**Kick-off: vacuum gripper for jigsaw pieces**

A small builder of table-top machines that lay jigsaw puzzles needs a vacuum gripper for them. The owners look after the machines themselves. We will supply 20 grippers a year.

**The work**
- Glossy printed board, 1.8 mm thick, about 1 g a piece. The smallest flat patch clear of the edges is 13 mm across.
- The height of the pieces varies by up to 3 mm in all, and they slope by up to 5 degrees. The gripper must take this up while pressing with no more than 0.5 N, or it shifts pieces already laid.
- It must not mark the print.
- Payload: 10 g, lifted straight up.

**The machine**
- The lift ends in a 1/8 inch hose barb, 8 mm long, pointing down, in a clamp for 1/4 inch (6.35 mm) outside diameter.
- The barb's root must stay between 30 and 45 mm above the work while the gripper touches or holds it.
- The lift is balanced for a tool of at most 4 g.
- Working vacuum is 0.2 bar below the room's pressure. The pump can pull 0.5 bar; the builder can add a bleed to the line.
- The valve, and all lifting and turning, belong to the machine.

**Use**
- Indoors, 15 to 30 °C, with card dust. Keep an air passage at least 2 mm across, also while holding a piece.
- About 1,000 picks a puzzle. Whatever touches the pieces will wear, so an owner must be able to renew it with ordinary hand tools and be running again within ten minutes.

**Cost and making**
- Materials and bought items: under €2 a gripper. Tooling: under €50 in all.
- We are a one-person model workshop, with no heated press.

**Design reasoning**

**What the brief really asks for**

The weight is easy. A payload of 10 g is 0.01 × 9.81 = 0.098 N. At 0.2 bar (0.02 N/mm²), a sealed circle 10.8 mm across holds 0.02 × 91.6 = 1.8 N.

Touch is the hard part. The gripper must yield by 3 mm and follow a 5 degree slope, yet press with under 0.5 N. It must do so on a 13 mm patch, without choking its own air passage. So I design the yielding part first and hang the rest on it.

**Where the 3 mm of give comes from**

A plain cup is the simplest answer. To give 3 mm, its skirt must be a cone 3 mm deep. From a 5.4 mm bore to a 12 mm rim, the flank is then √(3² + 3.3²) = 4.5 mm long. Lying flat, it would spread to about 14 mm across, beyond the patch.

A rigid stem on a spring plunger gives any stroke. It also needs a guide, a spring and a sliding seal or loose hose, and it does not follow a slope. That is too many parts for €2.

I choose a bellows, cast in one piece with the lip and the socket. It is spring, hinge and air passage at once. Three outside valleys open about 2.5, 3.8 and 3.8 mm at the outer edge. The lower two alone would give 3.7 mm: enough for the height, but 0.3 mm short of what one edge needs when the slope comes on top. The sloping flanks meet when about half of the full 10.1 mm is used, and with the lip's 0.6 mm I estimate 5.5 mm of stroke.

**How wide the rim can be**

The patch allows 13 mm. A 15 mm rim would hang over the edge and leak. A 10 mm rim would hold 10 g, but with the same bore and wall its folds would be only 1.2 mm deep. At 12 mm they are 2.2 mm deep, and 0.5 mm is left on each side for aiming error.

**A rubber soft enough to fold**

I take a platinum silicone of Shore 00-50. I estimate that it closes the folds under 0.4 N. A common Shore A 30 silicone is roughly ten times as stiff and would push back with some 4 N.

So soft a wall can also be sucked flat. The section is shaped against that, which a trial at 0.2 bar has yet to prove:

- In the valleys the cup is 7.6 mm outside and 5.4 mm inside, a wall of 1.1 mm.
- The flanks thin to about 0.9 mm, so they do most of the bending.
- Each crest has a chamber 8.1 mm across behind it. That leaves a ring 1.95 mm thick, which keeps the fold round.

Under vacuum the folds should close completely and act as a stop for the work. Taking the mean of crest and valley, 9.8 mm, the vacuum pulls with 0.02 × 75 = 1.5 N. The folds and the payload together ask for 0.5 N.

**Holding soft rubber on a tube**

The stem is stock clear PVC tubing, 6.35 mm outside and 3.2 mm inside, which suits the machine's clamp and barb with no fitting between. A brass stem of the same size would weigh 6 g and break the 4 g limit alone; PVC weighs about 0.9 g.

Ordinary glue does not hold on cured silicone, and a bonded cup could not be renewed in ten minutes. So the socket is cast at 5.6 mm and stretches 13% over the tube. Its mouth opens to 6.6 mm, so the tube finds its way in.

A 2.5 mm nylon cable tie closes the joint. It lies in a cast waist 9.8 mm across and is drawn in by 0.2 mm all round. Tube and tie together squeeze the 2.1 mm wall to 1.53 mm, or 27%.

The tube goes in 11.5 mm. Its end then stands 12.5 mm above the rim:

- It is 1.5 mm above the middle of the upper crest, so all three folds stay free.
- It reaches 5.25 mm below the strap, so the tie squeezes rubber against tube and not an empty bore.

**Casting twenty cups a year**

A metal mould is out at €50 of tooling, and there is no heated press. The silicone is poured at room temperature into a printed mould of two half-round troughs and one core. One mould should cover the year.

The mould shapes the cup in three ways:

- The core forms the whole sealing land, 0.6 mm wide, so no seam crosses it.
- The core is drawn out downward. Its 8.1 mm beads stretch the 5.4 mm necks by half, which this rubber stands easily. The throat's edges are rounded by 0.4 mm so that they do not tear.
- The halves leave a seam on two sides. It is trimmed to a 0.3 mm ridge, and flush on the lip and under the strap.

The tube is cut square from stock. The tie is bought.

**Air line**

There is no wiring. Air runs from the mouth through the folds and a 4.5 mm throat into the tube. At rest the narrowest place is the tube's own 3.2 mm bore.

The machine needs a bleed set to 0.2 bar. I expect this rubber to be sucked shut somewhere past 0.3 bar, and the pump can reach 0.5. A firmer rubber would resist that but press harder on the work, so I accept the bleed.

**Assembly and renewal**

1. Mark the tube with a pen 11.5 mm from one end.
2. Wet it and push the cup on until its top meets the mark. The socket's shoulder is too soft to serve as a stop.
3. Lay the tie in the waist, draw it just tight enough to seal and cut its tail flush.
4. Push the free end on to the machine's barb and clamp it.

To renew the cup, cut the tie, pull the cup off and repeat steps 2 and 3.

**Check against the brief**

- **Payload of 10 g at 0.2 bar:** to be tested. I estimate that the folds carry 0.3 N with their bore open, three times the load.
- **13 mm patch:** to be tested. The rim is 12 mm across at rest, but the lip spreads under vacuum.
- **3 mm of give under 0.5 N:** to be tested; estimated at 5.5 mm and 0.4 N.
- **5 degree slope:** to be tested on its own, where I expect the rim to seal up to 8 degrees, and together with the full height error. The slope takes 12 × tan 5° = 1 mm at one edge. With the full 3 mm of height error that edge must give 4 mm, 1.5 mm less than the 5.5 mm that I estimate on the axis. The two together remain the case to test first.
- **Air passage of 2 mm:** to be tested with the folds closed, where I expect about 3.2 mm. At rest it is 3.2 mm.
- **Barb's root 30 to 45 mm above the work:** met. It is 42.5 mm at first touch and 37 mm with the folds closed. Even if the valleys closed by their full 10.1 mm, 32.4 mm would remain.
- **Barb and clamp:** met by the tube's 3.2 and 6.35 mm.
- **Mass under 4 g:** met, at about 2.8 g.
- **No marks on the print:** to be tested on glossy board.
- **15 to 30 °C:** met; silicone and soft PVC both stay flexible there.
- **Card dust:** to be tested, with dust on the lip as well as in the air passage.
- **20 a year without a heated press:** to be tested; one printed mould must last twenty pours, and more for spare cups.
- **1,000 picks a puzzle:** wear to be tested.
- **Renewal in ten minutes:** to be tested; it takes side cutters, water, a new cup and a new tie.
- **€2 a gripper and €50 of tooling:** not costed. The printed mould, stock tubing and cable tie are chosen for it, but they and the silicone, with its waste, must be priced before release.

Weak spots that I accept:

- The work's height depends on the vacuum. At 0.1 bar it hangs about 0.6 mm lower than at 0.2 bar, so the bleed must be steady for accurate placing.
- The third fold makes the bellows longer, so the work sways more than it would under two.
- Sideways, only friction holds the work. I would count on 5 g there, not 10.
- If the vacuum fails, the piece drops.

design.py (build123d, millimetres) builds the pieces and their assembly, and ends with product, the parts list, where each made piece names the folder of its shop programs. Its other words: bodies: what moves as one, the first standing still; joins: how the copies of a body hold; joints: a tree, each at 0 in the pose drawn; holds_by: the pair that keeps a setting, or hand, or load; loose: taken away before the rest moves; flexible: thin and springy; order: each copy with the way it comes from, and how far; show: about six seconds of the product at work; stands: false if it is held, hung or bolted down; mounted: what a wall, door or bench holds; prop: only held or worked on; bends: pressed aside as the other moves; part_of: the larger machine; in_place: wound, tied or threaded where it sits; limbs: a latch, tab or flap that bends as part of its piece; carries: the load of its use; yearly: how many are made in a year; spec: the ratings, loads, sizes and flows of such a product; drives: what moves each axis; tools: tool points with their payload.

FILE: design.py
"""Cast silicone suction gripper, 12 mm size, on the jigsaw piece that it picks up."""

from build123d import *


# Vacuum tube: stock clear tubing, 1/8 inch bore by 1/4 inch; its free end takes the host's 1/8 inch barb
TUBE_D = 6.35
TUBE_BORE = 3.2
TUBE_L = 30  # as far as the host's clamp

# Cable tie: stock 2.5 x 100 tie, trimmed
STRAP_W = 2.5
STRAP_T = 1
TIE_AT = 19  # middle of the strap, above the rim
TIE_ANGLE = -53
TIE_BITE = 0.2  # how far the strap is drawn in; with the tube it squeezes the wall by 27%
HEAD_L = 5  # along the strap
HEAD_W = 4.7
HEAD_H = 3.6  # outward from the cup
HEAD_R = 1.2
HEAD_EDGE_R = 0.8
WINDOW_L = 2.2
WINDOW_W = 2.8
WINDOW_DEPTH = 2
PAWL_W = 2
PAWL_SUNK = 0.4

# Cup, outside; heights are above the rim
CUP_D = 12
CUP_H = 24
LIP_H = 0.4
FOLDS = 3  # two would give 3.7, and a 5 degree slope with the full height error needs 4 at one edge
FIRST_CREST = 3
FOLD_PITCH = 4
FOLD_DEPTH = 2.2
CREST_H = 0.8
CREST_R = 0.5
VALLEY_H = 0.6
VALLEY_R = 0.4
BARREL_TOP = 14
BARREL_R = 15
COLLAR_D = 11.2
COLLAR_R = 0.6
SEAT_D = 9.8  # the waist that the tie draws into the collar is cast in, so that the strap lies flush
SEAT_W = STRAP_W + 0.3
SEAT_FLANK = 0.5
SEAM_W = 0.3
SEAM_PROUD = 0.3  # what the cutters leave of the ragged flash, on both sides

# Cup, inside
LAND_W = 0.6  # flat sealing land
NECK_D = 5.4  # the bore follows the folds, with a neck in each valley: the wall is 1.1 there and 0.9 on the flanks
NECK_H = 1.6
NECK_R = 0.8
CHAMBER_D = 1.5 * NECK_D  # a chamber in each crest, which stays a stiff ring; the core stretches the necks by half as it strips out
FLANK_H = 0.65  # from neck to chamber, alike in every fold, so that all flanks are equally thin
CHAMBER_R = 0.4
THROAT_H = 0.9
THROAT_D = 4.5
THROAT_R = 0.4  # lets the core strip out without tearing
SOCKET_DEPTH = 11.5  # the tube ends 1.5 above the upper crest: it backs the barrel and leaves all folds free
SOCKET_D = 5.6  # as cast; it stretches 13% over 1/4 inch tubing or a 1/4 inch barb
LEAD_IN = 0.5  # opens wider than the tube

# Jigsaw piece, about the cup's axis: four runs from corner to corner
BOARD_T = 1.8
BOARD_CORNER_R = 0.6
BOARD_EDGE_R = 0.3
JIGSAW_FRONT = [(-5, -22.5), (-3.5, -21.5), (-0.5, -20), (3.5, -18.5), (5.3, -17), (4.5, -15.5), (2.6, -13), (4, -9.5), (7.5, -8), (11, -9.5),
                (11.3, -12.5), (12.7, -13.8), (14.5, -13), (17.5, -11), (21, -9), (23, -8)]
JIGSAW_RIGHT = [(22.2, -6), (21.2, -3), (20.5, 0), (18.8, 1.6), (17.2, 0), (15, -2), (11.5, -1.8), (9.4, 2), (12, 5.7), (15.5, 6.8),
                (16.6, 9), (15, 11.5), (13, 13.2), (11.5, 14.5)]
JIGSAW_BACK = [(9.5, 13.3), (7.5, 11), (5.5, 8.5), (2.5, 7.5), (0.3, 9), (-1, 12), (-4, 12.7), (-7.3, 10.5), (-8, 7.5), (-6.5, 5),
               (-6.3, 3), (-8.5, 1.5), (-11.5, 0.2), (-13.5, -0.8)]
JIGSAW_LEFT = [(-13.3, -3), (-13.2, -6), (-12.8, -8.2), (-11.5, -8.3), (-10, -6.5), (-7.5, -5.2), (-4.3, -7), (-4, -11), (-7, -13), (-9.5, -13.5),
               (-9.8, -16), (-8, -19), (-6.2, -21)]

# Use
SQUASH = 5.5  # the folds close on each other and stop the work here, under a push of 0.4 N or the rated vacuum; the lip gives 0.6 of it
BEND = 8  # the folds lean, below the tube's end; on work that slopes so much the rim seals under 0.1 N
CLEAR = 15  # the host lifts the rim this far off the work
VACUUM_BAR = 0.2  # the closed folds leave the bore 3.2 wide; at half this vacuum the work hangs 0.6 lower
PAYLOAD_KG = 0.01  # a third of the 0.3 N that the folds carry with their bore open, from 0.1 bar up; a jigsaw piece weighs under 1 g

RIM_Z = BOARD_T
SHOULDER_H = CUP_H - SOCKET_DEPTH
TUBE_Z = RIM_Z + SHOULDER_H
TIE_Z = RIM_Z + TIE_AT
CRESTS = [FIRST_CREST + k * FOLD_PITCH for k in range(FOLDS)]
VALLEYS = [(low + high) / 2 for low, high in zip([0] + CRESTS, CRESTS)]
CHAMBERS = [((low + high) / 2, high - low - NECK_H - 2 * FLANK_H) for low, high in zip(VALLEYS, VALLEYS[1:] + [SHOULDER_H])]  # middle and height
BEND_H = VALLEYS[-1]


def corners(sketch, radius, low, high):
    """The corners of a half section that lie at that radius, between two heights."""
    return sketch.vertices().filter_by(lambda v: abs(v.X - radius) < 0.01 and low - 0.01 < v.Y < high + 0.01)


def band(radius, at, height):
    """The two corners of an upright stretch of a half section."""
    return [(radius, at - height / 2), (radius, at + height / 2)]


def make_cup():
    """One casting of Shore 00-50 platinum silicone, with its rim on z = 0: a bellows under a thick socket.

    It is drawn as cast: tube and tie overlap it by as much as they stretch and squeeze it.
    """
    rim_r, valley_r, collar_r, seat_r = CUP_D / 2, CUP_D / 2 - FOLD_DEPTH, COLLAR_D / 2, SEAT_D / 2
    waist_low, waist_high = TIE_AT - SEAT_W / 2 - SEAT_FLANK, TIE_AT + SEAT_W / 2 + SEAT_FLANK
    folds, bore = [], []
    for valley, crest, chamber in zip(VALLEYS, CRESTS, CHAMBERS):
        folds += band(valley_r, valley, VALLEY_H) + band(rim_r, crest, CREST_H)
        bore += band(NECK_D / 2, valley, NECK_H) + band(CHAMBER_D / 2, *chamber)
    folds[-1] = (rim_r, BARREL_TOP)  # the upper crest runs on as the barrel
    with BuildPart() as cup:
        with BuildSketch(Plane.XZ) as outside:  # flared lip, folds, barrel, waist and collar
            with BuildLine():
                Polyline((0, 0), (rim_r, 0), (rim_r, LIP_H), *folds,
                         (collar_r, waist_low), *band(seat_r, TIE_AT, SEAT_W), (collar_r, waist_high),
                         (collar_r, CUP_H), (0, CUP_H), close=True)
            make_face()
            fillet(corners(outside, valley_r, 0, BARREL_TOP), VALLEY_R)
            fillet(corners(outside, rim_r, VALLEYS[0], CRESTS[-1]), CREST_R)
            fillet(corners(outside, rim_r, BARREL_TOP, BARREL_TOP), BARREL_R)
            fillet(corners(outside, collar_r, waist_low, CUP_H), COLLAR_R)
        revolve(axis=Axis.Z)
        with BuildSketch(Plane.XZ):  # the mould's seam, cut flush on the lip and under the strap
            with Locations((SEAM_PROUD, 0)):
                add(outside.sketch_local)
            with Locations((0, (VALLEYS[0] + CUP_H - COLLAR_R) / 2)):
                Rectangle(2 * CUP_D, CUP_H - COLLAR_R - VALLEYS[0], mode=Mode.INTERSECT)
            with Locations((0, TIE_AT)):
                Rectangle(2 * CUP_D, waist_high - waist_low, mode=Mode.SUBTRACT)
            mirror(about=Plane.YZ)
        extrude(amount=SEAM_W / 2, both=True)
        with BuildSketch(Plane.XZ) as passage:  # mouth, necks and chambers, throat, and the socket with its shoulder
            with BuildLine():
                Polyline((0, 0), (rim_r - LAND_W, 0), *bore,
                         (THROAT_D / 2, SHOULDER_H - THROAT_H), (THROAT_D / 2, SHOULDER_H), (SOCKET_D / 2, SHOULDER_H),
                         (SOCKET_D / 2, CUP_H - LEAD_IN), (SOCKET_D / 2 + LEAD_IN, CUP_H), (0, CUP_H), close=True)
            make_face()
            fillet(corners(passage, NECK_D / 2, 0, SHOULDER_H), NECK_R)
            fillet(corners(passage, CHAMBER_D / 2, 0, SHOULDER_H), CHAMBER_R)
            fillet(corners(passage, THROAT_D / 2, 0, SHOULDER_H), THROAT_R)
        revolve(axis=Axis.Z, mode=Mode.SUBTRACT)
    return cup.part


def make_vacuum_tube():
    with BuildPart() as tube:
        with BuildSketch():
            Circle(TUBE_D / 2)
            Circle(TUBE_BORE / 2, mode=Mode.SUBTRACT)
        extrude(amount=TUBE_L)
    return tube.part


def make_cable_tie():
    """Drawn closed into a round loop, with its head on +X and its tail cut flush."""
    loop_r = SEAT_D / 2 - TIE_BITE
    head_foot = COLLAR_D / 2 - TIE_BITE  # the head bears on the collar
    head_top = head_foot + HEAD_H
    window_floor = head_top - WINDOW_DEPTH
    tail_face = WINDOW_L / 2 - STRAP_T
    with BuildPart() as tie:
        with BuildSketch(Plane.YZ.offset(head_foot)):  # head
            RectangleRounded(HEAD_L, HEAD_W, HEAD_R)
        extrude(amount=HEAD_H)
        fillet(tie.faces().sort_by(Axis.X)[-1].edges(), HEAD_EDGE_R)
        with BuildSketch(Plane.YZ.offset(head_top)):  # window
            Rectangle(WINDOW_L, WINDOW_W)
        extrude(amount=-WINDOW_DEPTH, mode=Mode.SUBTRACT)
        with BuildSketch(Plane.YZ.offset(window_floor)):  # tail
            with Locations((tail_face + STRAP_T / 2, 0)):
                Rectangle(STRAP_T, STRAP_W)
        extrude(amount=WINDOW_DEPTH)
        with BuildSketch():  # pawl, leaning on the tail
            Polygon((window_floor, -WINDOW_L / 2), (head_top - PAWL_SUNK, tail_face), (window_floor, tail_face), align=None)
        extrude(amount=PAWL_W / 2, both=True)
        with BuildSketch():  # strap
            Circle(loop_r + STRAP_T)
            Circle(loop_r, mode=Mode.SUBTRACT)
        extrude(amount=STRAP_W / 2, both=True)
    return tie.part


def make_jigsaw_piece():
    """The work: three sockets and one knob."""
    with BuildPart() as piece:
        with BuildSketch() as outline:
            with BuildLine():
                Spline(*JIGSAW_FRONT)
                Spline(JIGSAW_FRONT[-1], *JIGSAW_RIGHT)
                Spline(JIGSAW_RIGHT[-1], *JIGSAW_BACK)
                Spline(JIGSAW_BACK[-1], *JIGSAW_LEFT, JIGSAW_FRONT[0])
            make_face()
            fillet(outline.vertices(), BOARD_CORNER_R)
        extrude(amount=BOARD_T)
        fillet(piece.faces().sort_by(Axis.Z)[-1].edges(), BOARD_EDGE_R)  # pressed round by the cutting die
    return piece.part


if __name__ == "__main__":
    assembly = Compound(children=[
        Location((0, 0, RIM_Z)) * make_cup(),  # Cup-1
        Location((0, 0, TUBE_Z)) * make_vacuum_tube(),  # Vacuum tube-1
        Location((0, 0, TIE_Z), (0, 0, TIE_ANGLE)) * make_cable_tie(),  # Cable tie-1
        Location((0, 0, 0)) * make_jigsaw_piece(),  # Jigsaw piece-1
    ])

product = {
    "name": "Silicone suction gripper, 12 mm",
    "yearly": 20,
    "part_of": "jigsaw pick-and-place machine",
    "pieces": {
        "Cup": {"folder": "cup", "material": "silicone", "finish": "#dcd8dc translucent silicone"},
        "Vacuum tube": {"folder": "vacuum_tube", "material": "PVC", "finish": "clear"},  # soft, plasticised PVC hose
        "Cable tie": {"bought": "nylon cable tie, 2.5 wide, 100 long, 80 N, loop drawn round", "material": "pa66", "finish": "#ecebe0 plastic",
                      "grams": 0.15, "flexible": True},
        "Jigsaw piece": {"bought": "jigsaw piece, glossy board", "material": "card", "finish": "#1f5cb0 paint", "grams": 0.8, "prop": True},
    },
    "bodies": {"gripper": ["Vacuum tube-1", "Cup-1", "Cable tie-1"], "work": ["Jigsaw piece-1"]},
    "joins": [
        ["Vacuum tube-1", "Cup-1", "press"],  # rubber stretched over the tube, 0.75 tight
        ["Cable tie-1", "Cup-1", "clamp"],
    ],
    # The host holds the tube and supplies all travel, the vacuum and its valve: the gripper has no drives and no electrics.
    # The host's line needs a bleed set to VACUUM_BAR: a small pump pulls 0.5 bar, and past 0.3 this soft rubber is sucked shut.
    "limbs": [
        # All valleys bend, alike in every direction, and twist a little
        {"name": "bend", "of": "Cup-1", "box": [[-CUP_D, -CUP_D, -1], [CUP_D, CUP_D, BEND_H]], "at": [0, 0, BEND_H], "axis": [0, 1, 0], "range": [-BEND, BEND]},
    ],
    "joints": [
        # The work is held by the vacuum alone, with no guide. Below 0 it is the host that lifts the cup away; above 0 the folds close up
        {"name": "pick", "type": "slide", "on": "bend", "moves": "work", "at": [0, 0, RIM_Z], "axis": [0, 0, 1], "range": [-CLEAR, SQUASH],
         "loose": True, "holds_by": "load"},
    ],
    "bends": [["bend", "Jigsaw piece-1"]],  # the work presses the rubber folds together as it rises
    "drives": [],
    "tools": [{"on": "Cup-1", "at": [0, 0, RIM_Z], "payload_kg": PAYLOAD_KG}],
    "order": [
        {"put": ["Vacuum tube-1"]},
        # Wetted with water, and pushed on until its top meets the tube's pen mark at SOCKET_DEPTH: the soft shoulder gives way under a finger
        {"put": ["Cup-1"], "from": [0, 0, -1], "travel": SOCKET_DEPTH + 2},
        {"put": ["Cable tie-1"], "in_place": "tied"},
        {"put": ["Jigsaw piece-1"], "from": [0, 0, -1], "travel": CLEAR},
    ],
    "show": [
        {"move": {"pick": -CLEAR}, "seconds": 0.8},  # vented, clear of the work
        {"move": {"pick": 0}, "seconds": 1},  # the rim touches
        {"move": {"pick": SQUASH}, "seconds": 0.6},  # the vacuum closes the folds and lifts the work
        {"move": {"bend": BEND}, "seconds": 0.8},  # carried
        {"move": {"bend": -BEND}, "seconds": 1.2},
        {"move": {"bend": 0}, "seconds": 0.6},
        {"move": {"pick": -CLEAR}, "seconds": 0.7},  # released
        {"move": {"pick": 0}, "seconds": 0.8},
    ],
    "carries": [{"on": ["Cup-1"], "newtons": 9.81 * PAYLOAD_KG}],
    "stands": False,
    "mounted": ["Vacuum tube-1"],
    "spec": {
        "grams": 2.8,
        # The air is drawn in at the mouth; "bar" is a pressure below the room's
        "flows": [{"of": "air", "bar": VACUUM_BAR, "in": [0, 0, RIM_Z + 1], "out": [0, 0, TUBE_Z + TUBE_L - 1], "bore": 2}],
    },
}
